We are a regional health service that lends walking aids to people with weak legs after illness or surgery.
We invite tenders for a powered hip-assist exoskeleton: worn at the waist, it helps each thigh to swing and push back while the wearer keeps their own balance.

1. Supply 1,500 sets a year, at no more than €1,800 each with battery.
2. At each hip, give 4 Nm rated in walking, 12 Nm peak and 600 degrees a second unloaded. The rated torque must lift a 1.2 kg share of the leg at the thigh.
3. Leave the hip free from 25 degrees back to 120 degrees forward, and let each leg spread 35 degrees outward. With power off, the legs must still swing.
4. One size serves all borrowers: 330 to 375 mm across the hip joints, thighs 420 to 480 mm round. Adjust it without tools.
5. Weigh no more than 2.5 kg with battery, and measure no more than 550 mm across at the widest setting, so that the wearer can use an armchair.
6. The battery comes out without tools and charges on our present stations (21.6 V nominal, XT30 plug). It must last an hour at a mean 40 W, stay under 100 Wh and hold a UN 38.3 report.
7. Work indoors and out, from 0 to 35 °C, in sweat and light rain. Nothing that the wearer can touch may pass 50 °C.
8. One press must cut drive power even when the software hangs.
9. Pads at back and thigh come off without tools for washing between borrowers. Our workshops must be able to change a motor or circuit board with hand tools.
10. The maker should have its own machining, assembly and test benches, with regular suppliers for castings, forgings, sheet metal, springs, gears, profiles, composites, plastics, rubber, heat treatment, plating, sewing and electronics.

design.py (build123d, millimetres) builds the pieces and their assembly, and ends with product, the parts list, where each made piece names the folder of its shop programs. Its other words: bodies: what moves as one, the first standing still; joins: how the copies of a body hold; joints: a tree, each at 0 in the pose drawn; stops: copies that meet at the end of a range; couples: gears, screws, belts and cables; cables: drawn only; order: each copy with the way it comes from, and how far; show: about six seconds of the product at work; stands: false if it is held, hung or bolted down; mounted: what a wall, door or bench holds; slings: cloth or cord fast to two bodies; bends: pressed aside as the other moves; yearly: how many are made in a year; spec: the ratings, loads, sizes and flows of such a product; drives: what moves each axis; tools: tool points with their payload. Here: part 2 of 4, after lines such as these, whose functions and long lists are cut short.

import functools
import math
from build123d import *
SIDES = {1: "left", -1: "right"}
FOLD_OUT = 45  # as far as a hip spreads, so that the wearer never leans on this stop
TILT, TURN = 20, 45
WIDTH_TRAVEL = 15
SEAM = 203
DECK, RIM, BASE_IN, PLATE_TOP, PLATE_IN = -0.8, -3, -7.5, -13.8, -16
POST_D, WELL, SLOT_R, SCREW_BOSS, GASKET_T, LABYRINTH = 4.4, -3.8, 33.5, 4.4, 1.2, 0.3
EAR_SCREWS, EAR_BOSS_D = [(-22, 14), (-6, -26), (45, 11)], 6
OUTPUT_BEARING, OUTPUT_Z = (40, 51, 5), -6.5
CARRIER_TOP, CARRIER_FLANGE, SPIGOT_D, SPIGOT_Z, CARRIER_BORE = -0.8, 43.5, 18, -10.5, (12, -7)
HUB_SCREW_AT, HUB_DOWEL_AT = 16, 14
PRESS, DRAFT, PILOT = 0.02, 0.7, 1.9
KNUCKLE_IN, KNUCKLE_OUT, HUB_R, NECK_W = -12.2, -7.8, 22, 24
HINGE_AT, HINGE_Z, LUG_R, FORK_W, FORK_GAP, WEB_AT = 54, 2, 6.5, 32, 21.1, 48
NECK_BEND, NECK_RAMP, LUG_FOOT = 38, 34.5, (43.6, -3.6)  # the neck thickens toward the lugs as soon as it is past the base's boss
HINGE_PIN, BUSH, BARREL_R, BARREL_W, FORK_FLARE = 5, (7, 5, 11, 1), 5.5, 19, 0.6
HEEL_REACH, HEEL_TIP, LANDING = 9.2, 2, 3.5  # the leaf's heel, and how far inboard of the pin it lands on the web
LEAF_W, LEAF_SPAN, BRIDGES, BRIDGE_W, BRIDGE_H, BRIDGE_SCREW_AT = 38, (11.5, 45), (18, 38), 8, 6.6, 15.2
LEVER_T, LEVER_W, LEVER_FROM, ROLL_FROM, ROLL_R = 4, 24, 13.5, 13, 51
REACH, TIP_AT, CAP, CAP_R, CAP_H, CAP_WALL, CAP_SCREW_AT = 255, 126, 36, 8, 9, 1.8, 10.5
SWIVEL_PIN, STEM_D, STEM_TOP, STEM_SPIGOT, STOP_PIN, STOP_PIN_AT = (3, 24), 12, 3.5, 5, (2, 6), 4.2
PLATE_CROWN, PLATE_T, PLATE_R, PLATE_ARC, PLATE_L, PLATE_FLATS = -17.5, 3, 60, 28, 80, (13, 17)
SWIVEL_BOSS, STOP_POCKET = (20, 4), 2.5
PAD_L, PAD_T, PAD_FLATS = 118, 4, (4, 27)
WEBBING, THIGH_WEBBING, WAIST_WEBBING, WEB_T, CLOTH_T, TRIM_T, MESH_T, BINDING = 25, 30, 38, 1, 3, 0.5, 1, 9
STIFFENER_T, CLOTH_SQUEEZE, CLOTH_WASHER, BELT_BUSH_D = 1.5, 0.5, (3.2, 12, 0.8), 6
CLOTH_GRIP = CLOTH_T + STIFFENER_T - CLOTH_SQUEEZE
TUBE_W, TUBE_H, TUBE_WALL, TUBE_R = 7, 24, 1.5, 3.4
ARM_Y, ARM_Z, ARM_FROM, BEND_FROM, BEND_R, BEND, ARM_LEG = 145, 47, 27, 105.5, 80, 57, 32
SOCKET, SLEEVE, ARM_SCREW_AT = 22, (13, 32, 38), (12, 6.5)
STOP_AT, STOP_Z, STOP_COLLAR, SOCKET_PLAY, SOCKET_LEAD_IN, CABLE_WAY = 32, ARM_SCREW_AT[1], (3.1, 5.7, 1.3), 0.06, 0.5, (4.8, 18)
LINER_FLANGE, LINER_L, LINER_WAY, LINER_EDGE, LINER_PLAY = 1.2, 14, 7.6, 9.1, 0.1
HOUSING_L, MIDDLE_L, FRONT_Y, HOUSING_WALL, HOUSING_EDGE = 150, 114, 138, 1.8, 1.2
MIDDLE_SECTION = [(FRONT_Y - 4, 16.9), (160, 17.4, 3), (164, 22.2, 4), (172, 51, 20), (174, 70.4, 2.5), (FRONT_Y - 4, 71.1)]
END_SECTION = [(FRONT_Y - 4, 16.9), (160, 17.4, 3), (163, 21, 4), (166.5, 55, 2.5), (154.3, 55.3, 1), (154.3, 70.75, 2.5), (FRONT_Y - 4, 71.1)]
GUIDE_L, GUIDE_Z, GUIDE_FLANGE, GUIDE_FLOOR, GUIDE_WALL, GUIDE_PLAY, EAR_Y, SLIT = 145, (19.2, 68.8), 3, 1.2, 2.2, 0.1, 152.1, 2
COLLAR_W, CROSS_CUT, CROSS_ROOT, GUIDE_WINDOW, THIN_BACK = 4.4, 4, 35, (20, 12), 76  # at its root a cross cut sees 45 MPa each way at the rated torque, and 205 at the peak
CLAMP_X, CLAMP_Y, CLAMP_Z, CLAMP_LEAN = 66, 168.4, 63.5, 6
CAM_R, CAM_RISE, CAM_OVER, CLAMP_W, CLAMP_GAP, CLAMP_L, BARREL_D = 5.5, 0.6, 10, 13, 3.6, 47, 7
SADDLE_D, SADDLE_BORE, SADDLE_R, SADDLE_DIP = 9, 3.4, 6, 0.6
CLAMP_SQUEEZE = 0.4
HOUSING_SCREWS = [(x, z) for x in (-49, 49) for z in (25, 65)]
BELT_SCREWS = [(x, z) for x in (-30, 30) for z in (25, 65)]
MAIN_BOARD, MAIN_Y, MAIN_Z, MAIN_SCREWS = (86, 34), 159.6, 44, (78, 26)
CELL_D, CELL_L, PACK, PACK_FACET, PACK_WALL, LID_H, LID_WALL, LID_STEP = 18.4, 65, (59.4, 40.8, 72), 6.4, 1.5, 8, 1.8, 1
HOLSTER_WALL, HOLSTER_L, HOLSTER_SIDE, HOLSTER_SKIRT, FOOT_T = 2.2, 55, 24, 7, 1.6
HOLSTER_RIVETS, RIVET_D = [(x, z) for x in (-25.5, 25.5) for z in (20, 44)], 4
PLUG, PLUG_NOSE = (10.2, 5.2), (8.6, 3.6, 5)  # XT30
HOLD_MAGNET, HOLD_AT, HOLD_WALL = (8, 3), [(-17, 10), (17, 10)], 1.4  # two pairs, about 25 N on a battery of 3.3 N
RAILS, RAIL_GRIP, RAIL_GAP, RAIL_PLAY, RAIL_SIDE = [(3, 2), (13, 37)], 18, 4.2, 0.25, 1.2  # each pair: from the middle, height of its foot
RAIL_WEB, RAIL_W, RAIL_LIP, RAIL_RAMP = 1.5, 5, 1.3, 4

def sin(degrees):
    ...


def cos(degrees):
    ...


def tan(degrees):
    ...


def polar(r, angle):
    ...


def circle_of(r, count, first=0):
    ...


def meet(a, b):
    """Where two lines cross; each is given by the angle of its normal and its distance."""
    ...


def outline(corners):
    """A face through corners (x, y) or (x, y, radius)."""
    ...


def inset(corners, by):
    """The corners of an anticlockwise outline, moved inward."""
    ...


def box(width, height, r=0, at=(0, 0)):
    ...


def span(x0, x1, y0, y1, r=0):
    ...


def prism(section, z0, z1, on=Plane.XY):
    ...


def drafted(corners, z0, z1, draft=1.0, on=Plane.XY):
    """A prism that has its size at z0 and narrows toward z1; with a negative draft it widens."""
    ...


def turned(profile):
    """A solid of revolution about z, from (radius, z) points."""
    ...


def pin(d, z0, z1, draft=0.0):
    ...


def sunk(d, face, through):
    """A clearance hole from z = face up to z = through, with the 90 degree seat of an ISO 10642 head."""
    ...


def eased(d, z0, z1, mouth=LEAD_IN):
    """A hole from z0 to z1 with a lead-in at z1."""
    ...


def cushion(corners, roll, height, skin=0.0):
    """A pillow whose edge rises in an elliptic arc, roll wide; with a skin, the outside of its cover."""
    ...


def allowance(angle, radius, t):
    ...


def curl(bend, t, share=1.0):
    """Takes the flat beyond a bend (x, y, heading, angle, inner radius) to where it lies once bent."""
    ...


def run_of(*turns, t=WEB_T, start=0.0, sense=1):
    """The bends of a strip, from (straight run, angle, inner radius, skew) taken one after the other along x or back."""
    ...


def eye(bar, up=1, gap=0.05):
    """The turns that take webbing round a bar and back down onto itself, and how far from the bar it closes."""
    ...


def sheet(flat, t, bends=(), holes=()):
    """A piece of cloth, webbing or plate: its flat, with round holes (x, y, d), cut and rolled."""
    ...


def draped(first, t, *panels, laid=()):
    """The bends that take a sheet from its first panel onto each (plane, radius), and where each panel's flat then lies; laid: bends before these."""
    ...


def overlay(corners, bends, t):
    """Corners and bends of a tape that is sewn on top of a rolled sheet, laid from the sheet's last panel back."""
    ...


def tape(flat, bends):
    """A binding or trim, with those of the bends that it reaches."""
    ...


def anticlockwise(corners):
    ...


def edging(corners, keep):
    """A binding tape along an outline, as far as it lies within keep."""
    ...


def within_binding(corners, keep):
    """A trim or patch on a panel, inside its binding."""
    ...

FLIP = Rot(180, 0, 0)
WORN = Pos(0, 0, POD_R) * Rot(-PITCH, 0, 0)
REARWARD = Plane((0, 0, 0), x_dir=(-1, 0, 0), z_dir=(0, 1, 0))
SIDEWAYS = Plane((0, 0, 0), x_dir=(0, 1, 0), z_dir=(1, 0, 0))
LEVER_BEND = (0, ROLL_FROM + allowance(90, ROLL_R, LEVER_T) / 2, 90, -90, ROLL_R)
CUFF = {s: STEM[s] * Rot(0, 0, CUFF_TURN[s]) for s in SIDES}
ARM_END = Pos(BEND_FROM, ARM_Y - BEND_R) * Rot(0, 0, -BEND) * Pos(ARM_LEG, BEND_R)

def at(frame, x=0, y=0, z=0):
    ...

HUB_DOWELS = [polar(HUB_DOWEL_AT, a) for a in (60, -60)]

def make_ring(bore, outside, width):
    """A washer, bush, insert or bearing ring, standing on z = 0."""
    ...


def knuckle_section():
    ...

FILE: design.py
def knuckle_plan():
    end = HINGE_AT + LUG_R
    half = [(NECK_BEND, NECK_W / 2, 8), (46, FORK_W / 2, 8), (end + 2, FORK_W / 2), (end + 2, FORK_GAP / 2 + 3 * FORK_FLARE), (end - 1, FORK_GAP / 2), (WEB_AT, FORK_GAP / 2, 1.5)]
    with BuildSketch() as plan:
        Circle(HUB_R)
        add(outline([(0, NECK_W / 2), *half, *[(c[0], -c[1], *c[2:]) for c in half[::-1]], (0, -NECK_W / 2)]))
        fillet([v for v in plan.vertices() if 15 < v.X < HUB_R], 5)
    return plan.sketch.face()


def landing():
    """Between the lugs the web is milled down to a flat for the leaf's heel."""
    return span(WEB_AT - 14, HINGE_AT, -FORK_GAP / 2, FORK_GAP / 2)


def make_knuckle():
    with BuildPart() as knuckle:
        add(prism(knuckle_section(), -HUB_R - 1, HUB_R + 1, Plane.XZ))
        add(prism(knuckle_plan(), KNUCKLE_IN, HINGE_Z + LUG_R), mode=Mode.INTERSECT)
        add(prism(landing(), HINGE_Z - LANDING, HINGE_Z + LUG_R), mode=Mode.SUBTRACT)
        # The hub clamps the bearing's inner ring
        add(turned([(HUB_R, KNUCKLE_OUT), (HUB_R + 9, KNUCKLE_OUT), (HUB_R + 9, OUTPUT_Z), (HUB_R, OUTPUT_Z)]), mode=Mode.SUBTRACT)
        add(eased(SPIGOT_D, KNUCKLE_IN, OUTPUT_Z), mode=Mode.SUBTRACT)
        with Locations(*circle_of(HUB_SCREW_AT, 6, 30)):
            add(sunk(3, KNUCKLE_IN, OUTPUT_Z), mode=Mode.SUBTRACT)
        with Locations(*HUB_DOWELS):
            add(eased(3.02, KNUCKLE_IN, OUTPUT_Z), mode=Mode.SUBTRACT)
        with Locations(*[Pos(HINGE_AT, 0, HINGE_Z) * Rot(90 * s, 0, 0) for s in SIDES]):
            add(eased(HINGE_PIN - PRESS, 0, FORK_W / 2), mode=Mode.SUBTRACT)
    return knuckle.part


def leaf_section():
    """x along the lever, y toward the thigh. The neck stays thick up to the lever's end; the heel lands on the fork's web at the outer end of the swing."""
    def from_barrel(x, y, sense):
        return polar(BARREL_R, math.degrees(math.atan2(y, x) + sense * math.acos(BARREL_R / math.hypot(x, y))))
    neck, tip = (LEVER_FROM - 0.5, -0.5), (-HEEL_REACH, LANDING - HEEL_TIP)
    with BuildSketch() as section:
        Circle(BARREL_R)
        add(outline([(LEAF_SPAN[1], LEVER_T / 2), (LEAF_SPAN[1], BARREL_R, 1), (0, BARREL_R), from_barrel(*neck, -1), (*neck, 1), (neck[0], LEVER_T / 2, 0.5)]))
        add(Rot(0, 0, FOLD_OUT) * outline([(0, LANDING), (-HEEL_REACH, LANDING, 0.5), (*tip, 1.5), from_barrel(*tip, 1)]))
    return section.sketch.face()


LEAF_PLAN = [(-11, -BARREL_W / 2), (LEAF_SPAN[0], -BARREL_W / 2, 3.1), (LEAF_SPAN[0], -LEAF_W / 2, 2), (LEAF_SPAN[1], -LEAF_W / 2, 3),
             (LEAF_SPAN[1], LEAF_W / 2, 3), (LEAF_SPAN[0], LEAF_W / 2, 2), (LEAF_SPAN[0], BARREL_W / 2, 3.1), (-11, BARREL_W / 2)]
ON_LEAF = Plane((0, BARREL_R, 0), x_dir=(1, 0, 0), z_dir=(0, -1, 0))
BRIDGE_SCREWS = [(x, y) for x in BRIDGES for y in (-BRIDGE_SCREW_AT, BRIDGE_SCREW_AT)]


def make_hinge_leaf():
    with BuildPart() as leaf:
        add(prism(leaf_section(), -LEAF_W / 2, LEAF_W / 2))
        add(prism(LEAF_PLAN, -1, 16, ON_LEAF), mode=Mode.INTERSECT)
        add([eased(BUSH[0], 0, s * BARREL_W / 2) for s in SIDES], mode=Mode.SUBTRACT)
        with Locations(*[ON_LEAF.location * Pos(*p) for p in BRIDGE_SCREWS]):
            add(sunk(2.5, 0, BARREL_R), mode=Mode.SUBTRACT)
        with Locations(*[ON_LEAF.location * Pos(x, 0) for x in BRIDGES]):
            add(pin(3, 0, BARREL_R), mode=Mode.SUBTRACT)
    return leaf.part


def make_lever_bridge():
    with BuildPart() as bridge:
        add(prism(box(BRIDGE_W, LEAF_W, 1), 0, BRIDGE_H))
        chamfer(bridge.edges().group_by(Axis.Z)[-1], 0.8)
        add(prism(box(BRIDGE_W, LEVER_W + 0.4), 0, LEVER_T), mode=Mode.SUBTRACT)
        add(pin(3.2, 0, BRIDGE_H), mode=Mode.SUBTRACT)
        with Locations((0, BRIDGE_SCREW_AT), (0, -BRIDGE_SCREW_AT)):
            add(pin(2.5, 0, BRIDGE_H), mode=Mode.SUBTRACT)
    return bridge.part


def make_hinge_bush():
    (outside, length, flange, thick), bore = BUSH, HINGE_PIN / 2 + 0.022
    with BuildPart() as bush:
        add(turned([(bore, thick), (flange / 2, thick), (flange / 2, 0), (outside / 2 + PRESS, 0), (outside / 2 + PRESS, thick - length), (bore, thick - length)]))
    return bush.part


LEVER_UNDER = -SWIVEL_PIN[0] / 2 - LEVER_T
WINDOW = (2 * (STEM_D / 2 - LEVER_UNDER * sin(TILT)) / cos(TILT), STEM_D + 0.5)  # its ends stop the tilt
CAP_SCREWS = [c[:2] for c in box(2 * CAP_SCREW_AT, 2 * CAP_SCREW_AT + 1)]


def make_thigh_lever(side):
    half, near, far, end = LEVER_W / 2, REACH - CAP / 2, REACH + CAP / 2, TIP_AT + CAP / 2
    corners = [(LEVER_FROM, -half, 2), (138, -half, 70), (far, 97, 32), (far, end, CAP_R), (near, end, CAP_R), (near, 108, 14), (124, half, 60), (LEVER_FROM, half, 2)]
    with BuildSketch() as flat:
        add(outline([(x, -side * y, r) for x, y, r in corners]))
        with Locations((REACH, -side * TIP_AT)):
            RectangleRounded(*WINDOW, 2, mode=Mode.SUBTRACT)
    holes = [(x, 0, 3.2) for x in BRIDGES] + [(REACH + x, -side * TIP_AT + y, 2.9) for x, y in CAP_SCREWS]
    return sheet(flat.sketch, LEVER_T, [(REACH - 70, -side * LEVER_BEND[1], -side * 90, *LEVER_BEND[3:])], holes)


# ---------------------------------------------------------------- swivel and cuff
BOSS_TOP = PLATE_CROWN + SWIVEL_BOSS[1]
WAVE_WASHER = (5.3, 10, 0.7)  # as fitted, between the plate and the washer on the trunnion's end
STEM_END, STEM_THREAD = PLATE_CROWN - WAVE_WASHER[2], (6.5, 8.5)
STOP_PINS, STOP_SEAT = circle_of(STOP_PIN_AT, 2), STOP_PIN[0] - PRESS / 2
THIGH_AXIS = PLATE_CROWN - PLATE_T - PLATE_R


def cap_body(wall=0.0):
    low = -SWIVEL_PIN[0] / 2
    with BuildPart() as body:
        add(drafted(inset(box(CAP, CAP, CAP_R), wall), low - 0.2 * bool(wall), low + CAP_H - wall, 2))
        fillet(body.edges().group_by(Axis.Z)[-1], 2.8 - wall)
    return body.part.solid()


def make_swivel_cap():
    low = -SWIVEL_PIN[0] / 2
    roof = low + CAP_H - CAP_WALL
    with BuildPart() as cap:
        add(cap_body())
        add(cap_body(CAP_WALL), mode=Mode.SUBTRACT)
        # Bosses, four ribs that are the cross pin's bearings, and two that keep it in
        for sense in (-1, 1):
            add(drafted(box(14, 1.3, at=(0, sense * (STEM_D / 2 + 1.3))), low, roof + 0.5, -DRAFT))
            add(drafted(box(2 * CAP_SCREW_AT, 1.3, at=(0, sense * (SWIVEL_PIN[1] / 2 - 1.8))), low, roof + 0.5, -DRAFT))
            add(drafted(box(4, 1.2, at=(0, sense * (SWIVEL_PIN[1] / 2 + 0.8))), low, roof + 0.5, -DRAFT))
        with Locations(*CAP_SCREWS):
            add(pin(SCREW_BOSS, low, roof + 0.5, -DRAFT))
            add(pin(PILOT, low, roof, DRAFT), mode=Mode.SUBTRACT)
        r, half = SWIVEL_PIN[0] / 2 + 0.1, SWIVEL_PIN[1] / 2 - 0.5
        add(prism([(-r, low - 1), (r, low - 1), (r, r + 0.1, r), (-r, r + 0.1, r)], -half, half, Plane.XZ), mode=Mode.SUBTRACT)
    return cap.part


def trunnion_profile():
    r, spigot = STEM_D / 2, STEM_SPIGOT / 2
    return [(spigot - 0.2, STEM_END), (spigot, STEM_END + 0.2), (spigot, BOSS_TOP), (r, BOSS_TOP), (r, STEM_TOP - 1), (r - 1, STEM_TOP)]


def make_trunnion():
    thread, drilled = (STEM_END + depth for depth in STEM_THREAD)
    with BuildPart() as stem:
        add(turned([(0, STEM_END), *trunnion_profile(), (0, STEM_TOP)]))
        add(turned([(0, STEM_END), (1.5, STEM_END), (1.5, thread), (1.25, thread), (1.25, drilled), (0, drilled + 0.75)]), mode=Mode.SUBTRACT)
        Cylinder((SWIVEL_PIN[0] - PRESS) / 2, STEM_D, rotation=(90, 0, 0), mode=Mode.SUBTRACT)
        with Locations(*[(x, y, BOSS_TOP) for x, y in STOP_PINS]):
            add(turned([(0, 0), (STOP_SEAT / 2, 0), (STOP_SEAT / 2, 5), (0, 5.6)]), mode=Mode.SUBTRACT)
    return stem.part


def plate_section(r0, r1, longer=0.0):
    """The band between two radii round the thigh, with a straight run at each end; x is the cuff's y, y its z."""
    def run(r, sense):
        length = PLATE_FLATS[sense > 0] + longer
        return sense * (r * sin(PLATE_ARC) + length * cos(PLATE_ARC)), THIGH_AXIS + r * cos(PLATE_ARC) - length * sin(PLATE_ARC)
    apex = lambda r: (0, THIGH_AXIS + r / cos(PLATE_ARC), r)
    return [run(r0, -1), apex(r0), run(r0, 1), run(r1, 1), apex(r1), run(r1, -1)]


NEAR_FLAT = Pos(0, 0, THIGH_AXIS) * Rot(PLATE_ARC, 0, 0) * Pos(0, 0, PLATE_R) * Rot(0, 0, -90)
PLATE_EDGES = [sense * (PLATE_R * sin(PLATE_ARC) + PLATE_FLATS[sense > 0] * cos(PLATE_ARC)) for sense in (-1, 1)]
FAR_FLAT = Pos(0, 0, THIGH_AXIS) * Rot(-PLATE_ARC, 0, 0) * Pos(0, 0, PLATE_R) * Rot(0, 0, 90)
HOOK, HOOK_T, HOOK_THROAT = (THIGH_WEBBING - 1, 33.5, 39.5, -19.5), 2.6, -24.6  # width, tip, root, underside at the tip; its wall; underside at the root, just over the grip
# The nib under the lip stands 0.5 into the wire's way. Two magnets keep the grip flat, so the loop stays on a slack strap; pulled by its tab, the grip tips and the wire dips under the nib
NIB, NIB_LEAD_IN = (3, 1.7, -24.7), 2.2  # width, thickness, tip
BUCKLE_MAGNET, PLATE_MAGNET_AT = (5, 15, 2), 0.5  # the plate's lies under a skin, on the pad's side
PLATE_BEADS = [(7, 3, (-23, 28.5), -22.8), (7, 3, (23, 28.5), -22.8), (52, 1, (0, 18), -19.6)]  # length, breadth, place, top


def plate_openings():
    """Two slots for the strap and the window under the hook, as the mould forms them."""
    slots = [span(-half, half, y - 1.8, y + 1.8, 1.5) for half, y in ((THIGH_WEBBING / 2 + 1, -31.8), (26, -24.5))]
    width, tip, root, under = HOOK
    window = drafted(span(-width / 2 - 1, width / 2 + 1, tip - 0.2, root), under + 1, -40, -0.5).split(hook_slope(), Keep.BOTTOM)
    return [drafted(s, -19, -34, 1) for s in slots] + [window.cut(hook_nib()).solid()]


def hook_slope(above=0.0):
    _, tip, root, under = HOOK
    return Plane((0, tip, under), x_dir=(1, 0, 0), z_dir=(0, under - HOOK_THROAT, root - tip)).offset(above)


def hook_nib():
    (width, thick, low), (_, tip, _, under) = NIB, HOOK
    return prism([(tip, under), (tip, low + NIB_LEAD_IN), (tip + thick, low, 0.2), (tip + thick, under)], -width / 2, width / 2, SIDEWAYS)


PLATE_MAGNET = FAR_FLAT * Pos(PLATE_MAGNET_AT, 0)


def magnet_pocket():
    """Its walls run along the mould's pull, and its floor along the plate."""
    breadth, length, thick = BUCKLE_MAGNET
    y0, y1 = (PLATE_MAGNET * Pos(-breadth / 2, 0)).position.Y, (PLATE_MAGNET * Pos(breadth / 2, 0, thick)).position.Y
    return drafted(span(-length / 2 - 0.1, length / 2 + 0.1, y0, y1), -22, -34, -0.5).split(Plane(PLATE_MAGNET).offset(thick), Keep.BOTTOM)


def stop_pocket():
    """A sector whose flanks stop one of the trunnion's pins; its floor leaves the wave washer a whole seat."""
    flanks, rim = [(sense * (TURN + 90), STOP_PIN[0] / 2) for sense in (1, -1)], STOP_PIN_AT + STOP_PIN[0] / 2 + 0.25
    with BuildSketch() as sector:
        add(outline([meet(*flanks), meet(flanks[1], (0, 9)), meet(flanks[0], (0, 9))]))
        Circle(rim, mode=Mode.INTERSECT)
    return prism(sector.sketch.face(), BOSS_TOP - STOP_POCKET, BOSS_TOP)


def make_thigh_plate():
    width, tip, root, under = HOOK
    with BuildPart() as plate:
        add(prism(plate_section(PLATE_R, PLATE_R + PLATE_T, 6), -PLATE_L, PLATE_L, SIDEWAYS))
        add(drafted(span(-PLATE_L / 2, PLATE_L / 2, *PLATE_EDGES, 4), -36, PLATE_CROWN + 1), mode=Mode.INTERSECT)
        # The hook that takes the strap's wire loop: its roof falls toward the root, where it holds the grip's nose down
        hook = drafted(span(-width / 2, width / 2, tip, root + HOOK_T, 1.2), under + 2.5, -34, -1)
        hook += prism([(-width / 2 - 2.5, -34), (width / 2 + 2.5, -34), (width / 2 - 1, under + 2), (1 - width / 2, under + 2)], -root - 2.2, -root - 0.4, Plane.XZ) & drafted(span(-width, width, root + 0.4, root + 2.2), -34, under + 2)
        add(hook.split(hook_slope(HOOK_T), Keep.BOTTOM).cut(prism(plate_section(20, PLATE_R + 1, 20), -PLATE_L, PLATE_L, SIDEWAYS)))
        add([*plate_openings(), magnet_pocket()], mode=Mode.SUBTRACT)
        # A pip at each side of the hook, and a fine bead across the plate
        for length, breadth, spot, top in PLATE_BEADS:
            add(drafted(box(length, breadth, breadth / 2 - 0.15, spot), top, top - 3, -2))
        # Swivel boss with the pockets of the stop pins
        add(pin(SWIVEL_BOSS[0], BOSS_TOP, PLATE_CROWN - 2, -2))
        add(pin(11, PLATE_CROWN, PLATE_CROWN - 5, -2), mode=Mode.SUBTRACT)
        add(pin(STEM_SPIGOT + 0.2, PLATE_CROWN, BOSS_TOP), mode=Mode.SUBTRACT)
        with PolarLocations(0, len(STOP_PINS)):
            add(stop_pocket(), mode=Mode.SUBTRACT)
    return plate.part


def pad_flat(radius, t, near, far):
    """The thigh pad's flat at a radius round the thigh, between two straight runs."""
    roll = allowance(2 * PLATE_ARC, radius, t)
    corners = span(-near, roll + far, -PAD_L / 2, PAD_L / 2, 27)
    return corners, [(roll / 2, 0, 0, -2 * PLATE_ARC, radius)]


def make_thigh_pad():
    corners, bends = pad_flat(PLATE_R - PAD_T, PAD_T, *PAD_FLATS)
    return sheet(outline(corners), PAD_T, bends)


def make_pad_binding():
    corners, bends = pad_flat(PLATE_R, TRIM_T, *PAD_FLATS[::-1])
    return sheet(edging(corners, outline(span(-99, 2 * bends[0][0] - 12, -99, 99))), TRIM_T, bends)


# A cuff closes over plate, anchor, wrap, strap and loop: 410 mm round as it lies, and from 380 to 540 as the strap is let out
ANCHOR_FROM, ANCHOR_L, SEAM_L = 4.8, 130, 25
WRAP_L, WRAP_T, WRAP_HALF = 220, 2, [(0, 36, 25), (70, 56, 150), (150, 56, 150), (220, 36, 28)]
WRAP = [(x, -y, r) for x, y, r in WRAP_HALF] + WRAP_HALF[::-1]
REFLECTORS = {"inner": (101, 141), "outer": (178, WRAP_L)}
ANCHOR_FALL = {1: (39, 34, 122), -1: (40, 4, 115)}  # where it turns down, the heading of the hanging part, and how far that turns under
WRAP_Z, WRAP_R = 0.2, 2
WRAP_ROLL = {1: (81, 0, 31, 180, WRAP_R), -1: (38, 0, -2, 180, WRAP_R)}


@functools.cache
def anchor_drape(side):
    first, (turns_at, heading, turn) = CUFF[side] * NEAR_FLAT * Pos(0, 0, PLATE_T), ANCHOR_FALL[side]
    hanging = Plane(Pos(at(first, turns_at)) * Rot(0, 0, heading) * Rot(turn, 0, 0))
    return draped(first, WEB_T, (hanging, 3), (Plane((0, 0, WRAP_Z + 2 * WRAP_R + WRAP_T), z_dir=(0, 0, -1)), 4))


WRAP_AT = {s: anchor_drape(s)[1][-1] * Pos(ANCHOR_L - SEAM_L, 0, -WRAP_T) for s in SIDES}
WRAP_END = {s: WRAP_AT[s] * curl(WRAP_ROLL[s], WRAP_T) * Pos(0, 0, WRAP_T) for s in SIDES}


def make_strap_anchor(side):
    """Passes through the plate's slot and is sewn back onto itself; its other end is sewn to the wrap."""
    closing, end = run_of((0, -180, PLATE_T / 2), (PLATE_FLATS[0] + 0.5 - ANCHOR_FROM, -40, WEB_T), (3.5, 40, WEB_T), start=-ANCHOR_FROM, sense=-1)
    return sheet(outline(span(-end - 9, ANCHOR_L, -THIGH_WEBBING / 2, THIGH_WEBBING / 2)), WEB_T, closing + anchor_drape(side)[0])


def make_thigh_wrap(side):
    """One straight band serves both legs; its outside takes hook tape."""
    return sheet(outline(WRAP), WRAP_T, [WRAP_ROLL[side]])


def make_wrap_binding(side):
    corners, bends = overlay(WRAP, [WRAP_ROLL[side]], WRAP_T)
    return tape(edging(corners, outline(span(SEAM_L, 2 * WRAP_L, -WRAP_L, WRAP_L))), bends)


def make_wrap_reflector(side, which):
    corners, bends = overlay(WRAP, [WRAP_ROLL[side]], WRAP_T)
    return tape(within_binding(corners, span(*REFLECTORS[which], -WRAP_L, WRAP_L)), bends)


# The strap is one webbing: from its seam on the wrap through the slide, round the wire loop and back through the slide. Origin at the loop's bar, x outward
WIRE, LOOP, SLIDE_BAR, HUMP, PLY = 2.5, (18, 36), 2.3, (40, 1.9, 1.5), WEB_T + TRIM_T + 0.05  # the hump over the slide's bar: slope, straight, crest
STRAP_ROOT, STRAP_L, TAIL_L = 143, 285, 105
STRAP_OUT, SLIDE_AT, STRAP_BACK, TAIL_SKEW = {1: 80, -1: 107}, {1: 25, -1: 44}, {1: 60, -1: 110}, {1: -21, -1: -29}
STRAP = {s: WRAP_END[s] * Pos(STRAP_ROOT + STRAP_OUT[s], 0, TRIM_T / 2) for s in SIDES}
HUMP_HALF = (2 * WEB_T + PLY + HUMP[2]) * sin(HUMP[0]) + HUMP[1] * cos(HUMP[0])
BUCKLE = {s: STRAP[s] * Pos(0, 0, WEB_T + WIRE / 2 + 0.05) * Rot(0, -4 if s > 0 else -152, 0) for s in SIDES}


def hump(run, upper):
    (slope, straight, crest), up = HUMP, -1 if upper else 1
    foot = WEB_T + PLY * (not upper)
    return [(run, up * slope, foot), (straight, -2 * up * slope, crest + PLY * upper), (straight, up * slope, foot)]


@functools.cache
def strap_bends(side):
    """Those from the loop on, which end in the slanting fold that lays the tail aside, and those back toward the seam."""
    (turns, closed), slide = eye(WIRE, gap=PLY - WEB_T), SLIDE_AT[side]
    fold = (STRAP_BACK[side] - slide - HUMP_HALF, -182, 2.5, TAIL_SKEW[side])
    return run_of(*turns, *hump(slide - HUMP_HALF - closed, True), fold)[0], run_of(*hump(slide - HUMP_HALF, False), sense=-1)[0]


def make_thigh_strap(side):
    onward, back = strap_bends(side)
    return sheet(outline(span(-STRAP_OUT[side], STRAP_L - STRAP_OUT[side], -THIGH_WEBBING / 2, THIGH_WEBBING / 2)), WEB_T, onward + back)


def make_strap_tail(side):
    """Hook tape on the strap's free end, which is drawn tight through the slide and pressed onto the wrap."""
    end = STRAP_L - STRAP_OUT[side] - 2
    corners, bends = overlay(span(end - TAIL_L, end, -WEBBING / 2, WEBBING / 2), strap_bends(side)[0][-1:], WEB_T)
    return tape(outline(corners), bends)


def make_strap_slide():
    with BuildPart() as slide:
        add(prism(box(22, THIGH_WEBBING + 7, 4), 0, 5.5))
        fillet(slide.edges().group_by(Axis.Z)[-1], 1)
        add(prism(box(30, THIGH_WEBBING + 1), 0, PLY + WEB_T), mode=Mode.SUBTRACT)
        add(prism(box(14, THIGH_WEBBING + 1, 1), 0, 6), mode=Mode.SUBTRACT)
        with Locations((0, 0, SLIDE_BAR / 2 + 0.05)):
            Cylinder(SLIDE_BAR / 2, THIGH_WEBBING + 3, rotation=(90, 0, 0))
    return slide.part


LOOP_R, LOOP_GAP = 3.5, 0.2  # the wire's ends are butt-welded; the bead isn't drawn


def make_buckle_loop():
    length, width = LOOP
    with BuildPart() as loop:
        with BuildLine() as path:
            FilletPolyline((0, LOOP_GAP / 2), (0, width / 2), (length, width / 2), (length, -width / 2), (0, -width / 2), (0, -LOOP_GAP / 2), radius=LOOP_R)
        with BuildSketch(Plane(path.line @ 0, z_dir=path.line % 0)):
            Circle(WIRE / 2)
        sweep()
    return loop.part


GRIP_BAR, GRIP_T, GRIP_MAGNET, GRIP_TIP = LOOP[0] + 11, 4.6, LOOP[0] + 4.7, 22


def make_buckle_grip():
    """Its underside, with the wire and the magnet, lies on the plate, and is bevelled under the nose so that it can tip; the hook's nib passes through the notch."""
    x, nose, ear, half, notch = LOOP[0], LOOP[1] / 2 - LOOP_R - 0.5, LOOP[1] / 2 + 1, GRIP_T / 2, NIB[0] / 2 + 0.4
    with BuildPart() as grip:
        add(prism([(x - 2.8, -nose, 1), (x + 1.8, -nose), (x + 1.8, -ear, 1), (GRIP_BAR + 1.3, 1 - ear, 5), (GRIP_BAR + 1.3, ear - 1, 5), (x + 1.8, ear, 1), (x + 1.8, nose), (x - 2.8, nose, 1)], -half, half))
        add(prism([(x + 1.8, -half), (x - 3, 4.8 * tan(GRIP_TIP) - half), (x - 3, -half)], -ear, ear, Plane.XZ), mode=Mode.SUBTRACT)
        add(prism(span(GRIP_BAR - 3, GRIP_BAR + 2, -7.5, 7.5), -half, half), mode=Mode.SUBTRACT)
        add([prism(span(x - 3, x, -notch, notch), -half, half), prism(span(x, x + 6, -notch, notch), 0.3, half)], mode=Mode.SUBTRACT)
        add(prism(inset(box(*BUCKLE_MAGNET[:2], at=(GRIP_MAGNET, 0)), PRESS), -half, BUCKLE_MAGNET[2] - half), mode=Mode.SUBTRACT)
        with Locations((GRIP_BAR, 0)):
            Cylinder(WIRE / 2, 17, rotation=(90, 0, 0))
        with Locations((x, 0)):
            Cylinder(WIRE / 2 + 0.02, LOOP[1], rotation=(90, 0, 0), mode=Mode.SUBTRACT)
        add(prism(box(WIRE + 0.04, LOOP[1], at=(x, 0)), -half, 0), mode=Mode.SUBTRACT)
    return grip.part


def make_buckle_magnet():
    with BuildPart() as magnet:
        Box(*BUCKLE_MAGNET, align=(Align.CENTER, Align.CENTER, Align.MIN))
    return magnet.part


KEEPER, KEEPER_WALL, KEEPER_AT = (THIGH_WEBBING + 1, 2 * WEB_T + 0.2, 9), 1.6, 23.5


def make_strap_keeper():
    """A flat ring round the anchor and its doubled end, just off the plate; the webbing runs along z."""
    with BuildPart() as keeper:
        add(prism(inset(box(*KEEPER[:2], 0.4), -KEEPER_WALL), -KEEPER[2] / 2, KEEPER[2] / 2))
        add(prism(box(*KEEPER[:2], 0.4), -KEEPER[2], KEEPER[2]), mode=Mode.SUBTRACT)
    return keeper.part


TAB_L, TAB_W, TAB_RIVET = 33, 14, 9


def make_pull_tab():
    turns, closed = eye(WIRE, -1)
    bends, end = run_of(*turns)
    return sheet(outline(span(-TAB_L, end + 14, -TAB_W / 2, TAB_W / 2)), WEB_T, bends, [(x, 0, RIVET_D) for x in (-TAB_RIVET, end + TAB_RIVET - closed)])


# ---------------------------------------------------------------- frame arm, rear housing and clamps
TICKS = [HOUSING_L / 2 - WIDTH_TRAVEL + 10 * k + 1 for k in range(4)]
TICK_L, TICK_DEPTH = 10, 0.3
STOP_SCREW = Pos(STOP_AT, ARM_Y - TUBE_W / 2, STOP_Z) * REARWARD.location * FLIP
ARM_TIP = ARM_END * Pos(-LINER_FLANGE, 0)
LINERS = [Pos(ARM_FROM, ARM_Y) * REARWARD.location * Rot(0, 0, 180), ARM_TIP * REARWARD.location]


def arm_screw_holes():
    return [ARM_END * Pos(ARM_SCREW_AT[0] - SOCKET, TUBE_W / 2, z) * REARWARD.location for z in (-ARM_SCREW_AT[1], ARM_SCREW_AT[1])]

def make_frame_arm():
    rear = ARM_Y + TUBE_W / 2
    with BuildPart() as arm:
        with BuildLine():
            Line((ARM_FROM, ARM_Y), (BEND_FROM, ARM_Y))
            bend = JernArc((BEND_FROM, ARM_Y), (1, 0), BEND_R, -BEND)
            Line(bend @ 1, ARM_TIP.position)
        with BuildSketch(Plane((ARM_FROM, ARM_Y, 0), x_dir=(0, 1, 0), z_dir=(1, 0, 0))):
            RectangleRounded(TUBE_W, TUBE_H, TUBE_R)
            RectangleRounded(TUBE_W - 2 * TUBE_WALL, TUBE_H - 2 * TUBE_WALL, TUBE_R - TUBE_WALL, mode=Mode.SUBTRACT)
        sweep()
        for x in TICKS:
            add(prism([(x - TICK_DEPTH, rear), (x, rear - TICK_DEPTH), (x + TICK_DEPTH, rear)], -TICK_L / 2, TICK_L / 2), mode=Mode.SUBTRACT)
        with Locations(*arm_screw_holes(), STOP_SCREW):
            add(pin(3, -TUBE_W, 0), mode=Mode.SUBTRACT)
    return arm.part


def liner_way():
    return prism(span(-LINER_FLANGE, LINER_L, -LINER_WAY / 2, LINER_WAY / 2), TUBE_WALL + LINER_PLAY - TUBE_W / 2, TUBE_W)


def make_arm_liner():
    """Laid round the leads and pushed into each end of an arm, along x: it gathers them in the middle, and the screws cross the duct inside its two fingers"""
    half, way = TUBE_W / 2 - TUBE_WALL - LINER_PLAY, LINER_WAY / 2
    screws = (STOP_AT - ARM_FROM, SOCKET - ARM_SCREW_AT[0] - LINER_FLANGE)
    with BuildPart() as liner:
        add(prism(inset(box(TUBE_H, TUBE_W, TUBE_R), 2 * LINER_PLAY), -LINER_FLANGE, 0, SIDEWAYS))
        add(liner_way(), mode=Mode.SUBTRACT)
        for s in SIDES:
            add(prism([(0, s * way), (LINER_L, s * way, 3.5), (LINER_L, s * LINER_EDGE, 1.5), (0, s * LINER_EDGE)], -half, half))
        with Locations(*[(x, s * STOP_Z) for x in screws for s in SIDES]):
            Cylinder(1.55, TUBE_W, mode=Mode.SUBTRACT)
    return liner.part


BORE = (TUBE_W + 2 * GUIDE_PLAY, TUBE_H + 2 * GUIDE_PLAY)
GUIDE_REAR, TUBE_TOP, CLAMP_FROM = ARM_Y + BORE[0] / 2 + GUIDE_WALL, ARM_Z + BORE[1] / 2 + GUIDE_WALL, MIDDLE_L / 2
STOP_HEAD, SLIT_FLOOR, SLOT_FLOOR = STOP_COLLAR[1], TUBE_TOP - GUIDE_WALL - 0.2, ARM_Y - BORE[0] / 2 + 0.5


def guide_bore():
    return box(*BORE, TUBE_R + GUIDE_PLAY, (ARM_Y, ARM_Z))


def guide_section(stock=0.0):
    """The extrusion, with stock in its bore: a flange, a flat tube whose rear wall thickens toward the clamp screws, and a bar above it from which the ears are cut."""
    flange, under = FRONT_Y + GUIDE_FLANGE, 2 * ARM_Z - TUBE_TOP
    corners = [(FRONT_Y, GUIDE_Z[0], 0.5), (flange, GUIDE_Z[0], 0.5), (flange, under, 1), (GUIDE_REAR, under, 3), (GUIDE_REAR, ARM_Z - 4), (EAR_Y, ARM_Z - 1), (EAR_Y, GUIDE_Z[1], 1), (FRONT_Y, GUIDE_Z[1], 0.5)]
    return Face(outline(corners).outer_wire(), [outline(inset(guide_bore(), stock)).outer_wire()])


def guide_cuts():
    """What is milled out from the rear. A round-ended cross cut frees each rear jaw; inboard of it the tube stays whole, and its mouth keeps a collar against the arm's torque."""
    low, high = 2 * ARM_Z - TUBE_TOP - 0.2, TUBE_TOP + 0.4
    between = [(-24, 24, high), (-24, 24, low), *((*sorted((s * 35, s * 44)), low) for s in SIDES), *((*sorted((s * 54, s * 70)), low) for s in SIDES)]
    return {"pockets": [span(x0, x1, *sorted((z, GUIDE_Z[z > ARM_Z] + math.copysign(1.2, ARM_Z - z))), 2.6) for x0, x1, z in between],
            "bar": [span(COLLAR_W - CLAMP_FROM, CLAMP_FROM - COLLAR_W, TUBE_TOP, 80, 3)], "window": [box(*GUIDE_WINDOW, 5, (0, ARM_Z))],
            "back": [span(-THIN_BACK / 2, THIN_BACK / 2, ARM_Z - 10, TUBE_TOP + 8, 5.5)],
            "cross cuts": [span(*sorted((s * CLAMP_FROM, s * (CLAMP_FROM + CROSS_CUT))), CROSS_ROOT, 80, CROSS_CUT / 2 - 0.01) for s in SIDES]}


def stop_slots():
    """Seen from the front. They lie in the thick front wall, away from the cross cuts, and the lumbar panel covers them."""
    return [box(2 * WIDTH_TRAVEL + STOP_HEAD, STOP_HEAD + 0.5, STOP_HEAD / 2, (s * STOP_AT, ARM_Z + s * STOP_Z)) for s in SIDES]


def make_rear_guide():
    end, floors = GUIDE_L / 2, {"pockets": FRONT_Y + GUIDE_FLOOR, "bar": FRONT_Y + GUIDE_FLANGE, "window": ARM_Y, "back": GUIDE_REAR, "cross cuts": ARM_Y - SLIT / 2}
    with BuildPart() as guide:
        add(prism(guide_section(), -end, end, SIDEWAYS))
        for name, outlines in guide_cuts().items():
            add([prism(corners, floors[name], EAR_Y, REARWARD) for corners in outlines], mode=Mode.SUBTRACT)
        add([prism(slot, -FRONT_Y, -SLOT_FLOOR, Plane.XZ) for slot in stop_slots()], mode=Mode.SUBTRACT)
        # The slit lets each clamp screw draw its jaw in
        for s in SIDES:
            add(prism(span(*sorted((s * (CLAMP_FROM + CROSS_CUT / 2), s * end)), ARM_Y - SLIT / 2, ARM_Y + SLIT / 2), SLIT_FLOOR, GUIDE_Z[1]), mode=Mode.SUBTRACT)
            with Locations(Pos(s * CLAMP_X, 0, CLAMP_Z) * REARWARD.location):
                add(sunk(3, FRONT_Y, EAR_Y), mode=Mode.SUBTRACT)
        with Locations(*[Pos(x, 0, z) * REARWARD.location for x, z in HOUSING_SCREWS]):
            add(sunk(2.5, FRONT_Y, FRONT_Y + GUIDE_FLANGE), mode=Mode.SUBTRACT)
        with Locations(*[Pos(x, 0, z) * REARWARD.location for x, z in BELT_SCREWS]):
            add(pin(3, FRONT_Y, FRONT_Y + GUIDE_FLANGE), mode=Mode.SUBTRACT)
    return guide.part


@functools.cache
def housing_body(wall=0.0):
    """The rear cover's outside, or with a wall the room in it: a faceted middle between two sunk ends."""
    with BuildPart() as body:
        for section, length in ((END_SECTION, HOUSING_L), (MIDDLE_SECTION, MIDDLE_L)):
            half = length / 2 - wall
            ends = drafted(span(-half, half, -20, 120), FRONT_Y - bool(wall), 180, 1, REARWARD)
            block = prism(inset(section, wall), -HOUSING_L, HOUSING_L, SIDEWAYS).intersect(ends).solid()
            rims = [e for face in block.faces() if abs(face.normal_at().X) > 0.9 for e in face.edges() if e.center().Y > FRONT_Y + 0.1]
            add(block if wall else block.fillet(HOUSING_EDGE, rims))
    return body.part.solid()


def arm_notches():
    half, rear = TUBE_H / 2 + 0.4, ARM_Y + TUBE_W / 2 + 0.4
    section = [(FRONT_Y - 1, ARM_Z - half - 0.3), (rear, ARM_Z - half, 3.8), (rear, ARM_Z + half, 3.8), (FRONT_Y - 1, ARM_Z + half + 0.3)]
    return [prism(section, s * (HOUSING_L / 2 - 3), s * (HOUSING_L / 2 + 1), SIDEWAYS) for s in SIDES]


def saddle_holes():
    return [Pos(s * CLAMP_X, 0, CLAMP_Z) * REARWARD.location * pin(SADDLE_D + 0.5, EAR_Y, 160, -1) for s in SIDES]


def make_rear_cover():
    boss_from = FRONT_Y + GUIDE_FLANGE
    with BuildPart() as cover:
        add(housing_body())
        add(housing_body(HOUSING_WALL), mode=Mode.SUBTRACT)
        # Bosses for the inserts and the main board
        for x, z in HOUSING_SCREWS:
            place, out = Pos(x, 0, z) * REARWARD.location, 1 if z > ARM_Z else -1
            boss = drafted(anticlockwise([(-3, -3 * out, 3), (3, -3 * out, 3), (3, 8 * out), (-3, 8 * out)] if out > 0 else box(6, 6, 3)), boss_from, 176, -DRAFT)
            add((place * boss).intersect(housing_body(HOUSING_WALL / 2)).solid())
            add(place * pin(3.54, boss_from, boss_from + 5, DRAFT), mode=Mode.SUBTRACT)
            add(place * pin(3.3, boss_from + 5, 170 if out > 0 else 161, DRAFT), mode=Mode.SUBTRACT)
        for x, z, _ in box(*MAIN_SCREWS, at=(0, MAIN_Z)):
            place = Pos(x, 0, z) * REARWARD.location
            add((place * pin(4.6, MAIN_Y, 176, -DRAFT)).intersect(housing_body(HOUSING_WALL / 2)).solid())
            add(place * pin(PILOT, MAIN_Y, 165.1 if z < MAIN_Z else 170, DRAFT), mode=Mode.SUBTRACT)
        add(arm_notches() + saddle_holes(), mode=Mode.SUBTRACT)
    return cover.part


CAM_CENTRE = (-CAM_RISE * sin(CAM_OVER - CLAMP_LEAN), -CAM_RISE * cos(CAM_OVER - CLAMP_LEAN))
SADDLE_L = round(CLAMP_Y - CAM_R - CAM_RISE * cos(CAM_OVER) - EAR_Y + CLAMP_SQUEEZE, 1)


def waisted(section, parting, draft):
    """A solid that has the outline section(0) at the parting and leans in from it both ways; section(by) is that outline moved inward."""
    return Solid.make_loft([Pos(0, 0, parting + z) * section(abs(z) * tan(draft)).outer_wire() for z in (-8, 0, 8)], ruled=True)


def make_clamp_lever():
    """A forked cam with an oval finger ring: y up, z to the rear, the pivot on x. Closed, it lies past centre."""
    ring_at, (cam_y, cam_z) = 17.5 - CLAMP_L, CAM_CENTRE
    oval = lambda a, b: lambda by: Pos(0, ring_at) * Face(Wire([Edge.make_ellipse(a - by, b - by)]))
    bar = lambda width, y0, y1: lambda by: outline(inset(span(-width / 2, width / 2, y0, y1), by))
    with BuildPart() as lever:
        add([waisted(oval(8.5, 17.4), cam_z, 1), waisted(bar(CLAMP_W, ring_at, 8), cam_z, 1)])
        with BuildSketch(SIDEWAYS):
            with Locations(CAM_CENTRE):
                Circle(CAM_R)
            add(outline([(cam_y, cam_z), (cam_y, cam_z + CAM_R), (-16, cam_z + CAM_R - 0.3, 40), (-CLAMP_L, cam_z + 2.6), (-CLAMP_L, cam_z)]))
        extrude(amount=12, both=True, mode=Mode.INTERSECT)
        add([waisted(oval(4.2, 14), cam_z, -1), waisted(bar(CLAMP_GAP, -7, 9), cam_z, -1)], mode=Mode.SUBTRACT)
        Cylinder(BARREL_D / 2 + 0.04, CLAMP_W, rotation=(0, 90, 0), mode=Mode.SUBTRACT)
    return lever.part


def make_clamp_barrel():
    """The lever's pivot, along z, and the nut of the clamp screw, which crosses it along x."""
    r, half = BARREL_D / 2, CLAMP_W / 2
    with BuildPart() as barrel:
        add(turned([(0, -half), (r - 0.3, -half), (r, 0.3 - half), (r, half - 0.3), (r - 0.3, half), (0, half)]))
        Cylinder(1.5, BARREL_D, rotation=(0, 90, 0), mode=Mode.SUBTRACT)
    return barrel.part


def make_clamp_saddle():
    """The cam lies in its groove, which also keeps it from turning."""
    with BuildPart() as saddle:
        add(make_ring(SADDLE_BORE, SADDLE_D, SADDLE_L + SADDLE_DIP))
        with Locations((0, 0, SADDLE_L + SADDLE_R)):
            Cylinder(SADDLE_R, 2 * SADDLE_D, rotation=(0, 90, 0), mode=Mode.SUBTRACT)
    return saddle.part


def make_stop_collar():
    return make_ring(*STOP_COLLAR)


# ---------------------------------------------------------------- belt
BELT = WORN * Pos(0, FRONT_Y, 0) * Plane.XZ.location
BAND = BELT * Pos(0, 0, -CLOTH_T)
# Each band sags beside the lumbar panel: that is the slack which the widest setting draws out. Straight runs, the heading after each bend, and its radius
BAND_RUNS, BAND_HEADINGS, BAND_RADII = (100, 10, 8), (0, 60, -20, BEND, 90), (6, 8, 20, 17)
BAND_FROM, BAND_BOUND, BAND_LOW, BAND_HIGH = 77, 208, 28, 91
BAND_EDGE = [(BAND_FROM, BAND_LOW, 3), (262, BAND_LOW, 3), (262, 39, 3), (226, 51, 10), (BAND_BOUND, 63, 40), (158, BAND_HIGH, 60), (BAND_FROM, BAND_HIGH, 3)]


def band_bends(side, t, under=0.0):
    """The bends of a side band, which follows its frame arm and laps the wing's ear, or of a layer that lies so far above the band's rear face."""
    angles = [b - a for a, b in zip(BAND_HEADINGS, BAND_HEADINGS[1:])]
    reached = sum(run * cos(a) for run, a in zip(BAND_RUNS, BAND_HEADINGS))
    reached += sum((r + CLOTH_T if b > a else -r) * (sin(b) - sin(a)) for r, a, b in zip(BAND_RADII, BAND_HEADINGS, BAND_HEADINGS[1:]))
    radii = [r + CLOTH_T - under - t if angle > 0 else r + under for r, angle in zip(BAND_RADII, angles)]
    turns = zip((*BAND_RUNS, (EAR_X - reached) / cos(BEND)), angles, radii)
    return [(x, 45, *rest) for x, _, *rest in run_of(*turns, t=t, sense=side)[0]]


def make_belt_band(side):
    """Sewn over its whole height to the back of the lumbar panel, and to the wing: it closes the belt behind the wearer."""
    return sheet(outline([(side * x, y, r) for x, y, r in BAND_EDGE]), CLOTH_T, band_bends(side, CLOTH_T))


def make_band_binding(side, outer=False):
    """Along both edges of the band, and across it before the wing's seam."""
    corners = [(0, BAND_LOW, 0), (BAND_BOUND, BAND_LOW, 0), (*BAND_EDGE[-3][:2], 0), BAND_EDGE[-2], (0, BAND_HIGH, 0)]
    ends = sorted((side * (BAND_FROM + 3 if outer else BAND_RUNS[0] - 1.5), side * BAND_BOUND))
    return tape(edging([(side * x, y, r) for x, y, r in corners], outline(span(*ends, 0, 120))), band_bends(side, TRIM_T, -TRIM_T if outer else CLOTH_T))


def make_belt():
    """The lumbar panel; with the pad peeled off, a driver reaches the clamp screws through it."""
    return sheet(outline(inset(PADS["lumbar"][0], -HEM)), CLOTH_T, holes=[(*p, BELT_BUSH_D + 0.2) for p in BELT_SCREWS] + [(s * CLAMP_X, CLAMP_Z, 6) for s in SIDES])


def make_belt_binding():
    corners = inset(PADS["lumbar"][0], -HEM)
    return sheet(outline(corners).cut(outline(inset(corners, HEM))), TRIM_T)


BELT_STIFFENER, BELT_WINDOW = box(82, 62, 10, (0, 45)), box(44, 38, 8, (0, 45))


def make_belt_stiffener():
    return sheet(outline(BELT_STIFFENER).cut(outline(BELT_WINDOW)), STIFFENER_T, holes=[(*p, BELT_BUSH_D + 0.2) for p in BELT_SCREWS])


# Pads: a foam core under a cover of spacer mesh, whose rim is sewn to the wing or bound. Outline, width of the rolled edge, height
PADS = {"lumbar": ([(-70, -10, 28), (70, -10, 28), (95, 90, 14), (-95, 90, 14)], 36, 42), "hip": (box(98, 64, 28), 24, 20), "flank": (box(46, 26, 12), 9, 10)}
HEM, HIP_HEM, FLANK_HEM = 7, 6, 4.5
LUMBAR_CORES, SIDE_CORES, HIP_CORES, STRAP_BED = (32, 29, 28), (18, 34, 17), (28, 34, 11), 14


def hip_hollows():
    """A bed for the waist strap's seam, and two cores that soften the pad"""
    pitch = HIP_CORES[0] + 5
    return [drafted(span(-60, STRAP_BED, -40, 40), 0, WEB_T, 3), *(drafted(box(*HIP_CORES[:2], 9, (s * pitch / 2, 0)), 0, HIP_CORES[2], 2) for s in SIDES)]


def make_pad_foam(name):
    with BuildPart() as foam:
        add(cushion(*PADS[name]))
        if name == "lumbar":
            # A bed for the stiffener, and cores that soften the pad and clear the screws
            add(drafted(inset(BELT_STIFFENER, -0.5), 0, CLOTH_GRIP - CLOTH_T, 3), mode=Mode.SUBTRACT)
            with Locations((0, 43)), GridLocations(36, 34, 3, 2):
                add(drafted(box(*LUMBAR_CORES[:2], 6), 0, LUMBAR_CORES[2], 2), mode=Mode.SUBTRACT)
            with Locations(*[(s * CLAMP_X, 59) for s in SIDES]):
                add(drafted(box(*SIDE_CORES[:2], 6), 0, SIDE_CORES[2], 2), mode=Mode.SUBTRACT)
        if name == "hip":
            add(hip_hollows(), mode=Mode.SUBTRACT)
    return foam.part


def make_pad_mesh(name):
    with BuildPart() as mesh:
        add(cushion(*PADS[name], MESH_T))
        add(cushion(*PADS[name]), mode=Mode.SUBTRACT)
    return mesh.part


def make_pad_hem(name, width, t):
    """The binding round the foot of a pad."""
    corners = PADS[name][0]
    return sheet(outline(inset(corners, -width)).cut(outline(inset(corners, -MESH_T - 0.05))), t)


CARRY_FOLD, CARRY_R, CARRY_LEG = 41, 4, 61
CARRY = BELT * Pos(0, 133, 2 * CARRY_R)


def make_carry_loop():
    return sheet(outline(box(2 * (CARRY_FOLD + CARRY_LEG), WEBBING)), WEB_T, [(s * CARRY_FOLD, 0, 90 - s * 43, -180, CARRY_R) for s in SIDES])


# A wing is cut as it is worn, y back and z up from the hip axis: an ear on the bracket, and a belt that runs forward over the hip bone to a level strap
EAR_X = SEAM + PLATE_IN - CLOTH_T
EAR = {s: WORN * Plane((s * EAR_X, 0, 0), x_dir=(0, 0, 1), z_dir=(s, 0, 0)).location for s in SIDES}
WING_EDGE = [(-39, 22, 8), (-39, -38, 34), (34, -38, 34), (67, 32, 20), (64, 66, 20), (-19, 182, 8), (-145, 116, 30), (-137, 49, 30), (-38, 58, 30), (-2, 47, 10), (3, 26, 8)]
WING_STRIPE, WING_PATCH, WING_TACK, TACK_SLANT = (-76, -55), -106, (-39, 74), 28
ARMPIT, PLEAT = (-31, 28), [(18, -180, 4, 0), (46, 184, 3, 2)]  # each fold's slope, its angle, its radius, and how far above the armpit it starts
FLAP_Z, FLAP_RISE, FLAP_FALL, FLAP_ROLL = 84, 0.4, 0.3, 4
FLAP = {s: Plane((s * EAR_X, 0, FLAP_Z), x_dir=(1, 0, s * FLAP_FALL), z_dir=(-s * FLAP_FALL, -FLAP_RISE, 1)) for s in SIDES}


def on_ear(side, corners):
    """Points (y, z, radius) as worn, in the wing's flat."""
    return [(z, -side * y, *r) for y, z, *r in corners]


@functools.cache
def wing_drape(side):
    """The wing's bends, where its flap lies, and where its flank does, between pleat and flap."""
    pleat = [(*on_ear(side, [Vector(ARMPIT) + Vector(0, above) + Vector(polar(60, slope))])[0][:2], side * slope, angle, radius) for slope, angle, radius, above in PLEAT]
    bends, places = draped(EAR[side], CLOTH_T, (FLAP[side], FLAP_ROLL), laid=pleat)
    return bends, places[-1], places[-2]


def holster_holes(side):
    flap = wing_drape(side)[1]
    return [(*at(flap.inverse() * HOLSTER * place)[:2], RIVET_D + 0.2) for place in holster_rivets() if side < 0]


def make_wing(side):
    return sheet(outline(on_ear(side, WING_EDGE)), CLOTH_T, wing_drape(side)[0], on_ear(side, [(*p, EAR_BOSS_D + 0.5) for p in EAR_SCREWS]) + holster_holes(side))


def make_wing_binding(side):
    fold = wing_drape(side)[0][-1]
    return sheet(edging(on_ear(side, WING_EDGE), Pos(*fold[:2]) * Rot(0, 0, fold[2]) * outline(box(200, 400, at=(100 + allowance(*fold[3:], CLOTH_T) / 2, 0)))).faces().sort_by(SortBy.AREA)[-1], TRIM_T)


def make_wing_reflector():
    return sheet(within_binding(on_ear(1, WING_EDGE), on_ear(1, span(*WING_STRIPE, 0, 200))), TRIM_T)


def make_wing_patch(side):
    """Backs the waist strap's seam."""
    return sheet(within_binding(on_ear(side, WING_EDGE), on_ear(side, span(-200, WING_PATCH, 0, 200))), TRIM_T, holes=holster_holes(side))


def make_bar_tack():
    return sheet(outline(box(15, 3, 1)), TRIM_T)


EAR_PAD, EAR_FOAM_T, EAR_PAD_T = [(-36, -35, 32), (32, -35, 32), (61, 27, 8), (-36, 22, 7)], 5, 2
EAR_WINDOW = box(36, 26, 8, (8, 0))


def make_ear_stiffener():
    return sheet(outline(EAR_PAD).cut(outline(EAR_WINDOW)), STIFFENER_T, holes=[(*p, EAR_BOSS_D + 0.5) for p in EAR_SCREWS])


def make_ear_foam():
    """Closed-cell sponge that lies on the washers and keeps the bracket's warmth off the hip; squeezed to half, it is still as high as the screws' heads"""
    return sheet(outline(EAR_PAD), EAR_FOAM_T, holes=[(*p, EAR_BOSS_D + 1) for p in EAR_SCREWS])


def make_ear_pad():
    """Unpunched velour, laminated to the foam. The two are a flap, sewn along its top edge, which is lifted to reach the screws."""
    return sheet(outline(EAR_PAD), EAR_PAD_T)


COUPLING = EAR[-1] * Pos(ARMPIT[1], ARMPIT[0]) * Rot(0, 0, 90 - PLEAT[0][0]) * Pos(46, 1.7, -PLEAT[0][2]) * Rot(90, 0, 0)
HIP_PAD = {s: FLAP[s].location * Pos(-s * 76, 47) * Rot(0, 0, 90 - s * 66) * FLIP for s in SIDES}
FLANK_PAD = {s: wing_drape(s)[2] * Pos(*on_ear(s, [(3.5, 110)])[0]) * Rot(0, 0, s * 3) * FLIP for s in SIDES}

# The waist straps leave the wings' undersides and meet in a side-release buckle; their spare ends curl up over it
WAIST = Pos(-1, 22, 50) * Rot(22, 0, 0) * Pos(0, 15)
WAIST_BAR, WAIST_T = 34, 5
WAIST_FREE, WAIST_SEAM = 25, 60  # from the bar until the strap's whole width is on the wing; the box-stitched lap from there on, under patch and hip pad
WAIST_CURL = {-1: ([(0, 140, 1.55), (8, -156, 21, -12)], 190), 1: ([(0, 115, 1.55), (9, -126, 7, 13)], 86)}
WAIST_HEM = 10
WAIST_AT = {s: WAIST * Rot(0, 0, 90 - 90 * s) * Pos(WAIST_BAR, 0, -WEB_T) for s in SIDES}


def make_waist_buckle(half):
    """half -1 is the socket, +1 the prong; each has a ladder bar for 38 mm webbing."""
    outer, slot = WAIST_WEBBING / 2 + 3.5, WAIST_WEBBING / 2 + 1
    with BuildPart() as buckle:
        add(prism(span(-38, 16, -outer, outer, 4) if half < 0 else span(16.2, 38, -outer, outer, 4), 0, 2 * WAIST_T))
        fillet(buckle.edges().group_by(Axis.Z)[-1], 2)
        add(prism(span(*sorted((half * 24, half * WAIST_BAR)), -slot, slot, 1), 0, 2 * WAIST_T), mode=Mode.SUBTRACT)
        add(prism(span(*sorted((half * 30, half * 40)), -slot, slot), 3, 2 * WAIST_T), mode=Mode.SUBTRACT)
        if half < 0:
            add(prism(span(-16, 17, -outer + 2, outer - 2), 2, 2 * WAIST_T - 2), mode=Mode.SUBTRACT)
            with Locations((-2, outer + 5), (-2, -outer - 5)):
                Cylinder(13, 40, mode=Mode.SUBTRACT)
        else:
            for s in SIDES:
                add(prism([(17, s * 15), (17, s * 19.5), (6, s * 19.5), (6, s * 21.5), (-8, s * 19, 2), (-12, s * 15)], 2.2, 2 * WAIST_T - 2.2))
            add(prism(span(-13, 17, -3, 3), 2.2, 2 * WAIST_T - 2.2))
    return buckle.part


def make_waist_strap(side):
    """The right one is pierced where it passes the heads of the holster's two front rivets."""
    turns, length = WAIST_CURL[side]
    rise, (_, seam) = draped(WAIST_AT[side], WEB_T, (FLAP[side].offset(-WEB_T), 6))
    hem, heads = (-length, 0, 180, 190, WEB_T), [(*at(seam.inverse() * HOLSTER * place)[:2], 2 * RIVET_D) for place in holster_rivets()[:2] if side < 0]
    flat = outline(span(-length - WAIST_HEM - 2, WAIST_FREE + WAIST_SEAM, -WAIST_WEBBING / 2, WAIST_WEBBING / 2))
    return sheet(flat, WEB_T, [*rise, *run_of(*turns, sense=-1)[0], hem], heads)


# ---------------------------------------------------------------- battery and holster
PACK_FOOT = [(i * (PACK[0] / 2 - a), j * (PACK[1] / 2 - PACK_FACET + a), 4) for i, j in ((-1, -1), (1, -1), (1, 1), (-1, 1)) for a in (0, PACK_FACET)[::i * j]]
PACK_MOUTH = inset(PACK_FOOT, -PACK[2] * tan(DRAFT))
PACK_SIDE, PACK_FRONT = (max(c[k] for c in PACK_MOUTH) for k in (0, 1))
HOLSTER_BACK = -PACK[1] / 2 - RAIL_GAP
HOLSTER = FLAP[-1].offset(CLOTH_T + TRIM_T).location * Pos(62, 21) * Rot(0, 0, -30) * Rot(-DRAFT, 0, 0) * Pos(0, 0, 0.9 + HOLSTER_WALL - HOLSTER_BACK) * Rot(0, 0, 180) * Rot(90, 0, 0)


def hook_pair(corners, z0, z1, ramp):
    """A rail of this section at its free end z0, which thickens toward z1, and its mirror; ramp: x range, and the y from which and to which its lip is eased."""
    x0, x1, face, eased_to = ramp
    back, inward = -z0 * tan(DRAFT), math.copysign(1, z1 - z0)
    lead_in = prism([(eased_to + back, z0), (2 * face - eased_to + back, z0), (2 * face - eased_to + back, z0 + 2 * inward * RAIL_RAMP)], x0, x1, SIDEWAYS)
    rail = drafted([(x, y + back) for x, y in corners], z0, z1, -DRAFT).cut(lead_in).solid()
    return [rail, rail.mirror(Plane.YZ)]


def case_rails():
    y0, y1, y2 = HOLSTER_BACK + RAIL_PLAY, HOLSTER_BACK + RAIL_PLAY + RAIL_LIP, 0.5 - PACK[1] / 2
    return [rail for x, foot in RAILS for rail in hook_pair(
        [(x, y0), (x + RAIL_W, y0), (x + RAIL_W, y1), (x + RAIL_WEB, y1), (x + RAIL_WEB, y2), (x, y2)], foot, PACK[2], (x + RAIL_WEB + 0.2, x + RAIL_W + 1, y1, y0 + 1))]


def holster_rails():
    y0, y1, y2 = HOLSTER_BACK - 0.5, HOLSTER_BACK + 2 * RAIL_PLAY + RAIL_LIP + 2 * RAIL_GRIP * tan(DRAFT), -PACK[1] / 2 - RAIL_PLAY
    spans = [(x + RAIL_WEB + RAIL_SIDE, x + RAIL_W + RAIL_SIDE, foot + RAIL_GRIP) for x, foot in RAILS]
    return [rail for tip, web, top in spans for rail in hook_pair(
        [(web, y0), (web + RAIL_WEB, y0), (web + RAIL_WEB, y2), (tip, y2), (tip, y1), (web, y1)], top, 0, (tip - 1, web - 0.2, y1, y2 - 0.4))]


def keyed(width, height):
    """The section of an XT30: one end is round."""
    return [(x, y, (height / 2 - 0.1) * (x > 0)) for x, y, _ in box(width, height)]


def magnet_seats(sense):
    """The bosses and the pockets of the holding magnets, in the battery's floor (+1) or the holster's (-1); the magnets meet face to face."""
    d, high = HOLD_MAGNET
    return [Pos(*p) * pin(d + 2 * HOLD_WALL + 0.3, 0, sense * (high + HOLD_WALL), 1) for p in HOLD_AT], [Pos(*p) * pin(d + 0.06, sense * high, 0, -DRAFT) for p in HOLD_AT]


def make_battery_case():
    bosses, pockets = magnet_seats(1)
    with BuildPart() as case:
        add(drafted(PACK_MOUTH, PACK[2], 0, DRAFT))
        fillet(case.edges().group_by(Axis.Z)[0], 2)
        add(case_rails())
        add(drafted(inset(PACK_MOUTH, PACK_WALL), PACK[2], PACK_WALL, DRAFT), mode=Mode.SUBTRACT)
        add(prism(inset(PACK_MOUTH, PACK_WALL / 2), PACK[2] - LID_STEP, PACK[2]), mode=Mode.SUBTRACT)
        add(prism(inset(box(*PLUG), -0.1), 0, PACK_WALL), mode=Mode.SUBTRACT)  # XT30 socket
        add(bosses)
        add(pockets, mode=Mode.SUBTRACT)
    return case.part


def lid_body(wall=0.0):
    with BuildPart() as body:
        add(drafted(inset(PACK_MOUTH, wall), PACK[2] - LID_STEP * bool(wall), PACK[2] + LID_H - wall, 1.5))
        chamfer(body.edges().group_by(Axis.Z)[-1], 2.5 - 0.6 * wall)
    return body.part.solid()


def keeper_slot():
    return drafted(span(-WEBBING / 2 - 1, WEBBING / 2 + 1, PACK_FRONT, PACK_FRONT + 1.4), PACK[2], PACK[2] + LID_H, -1)
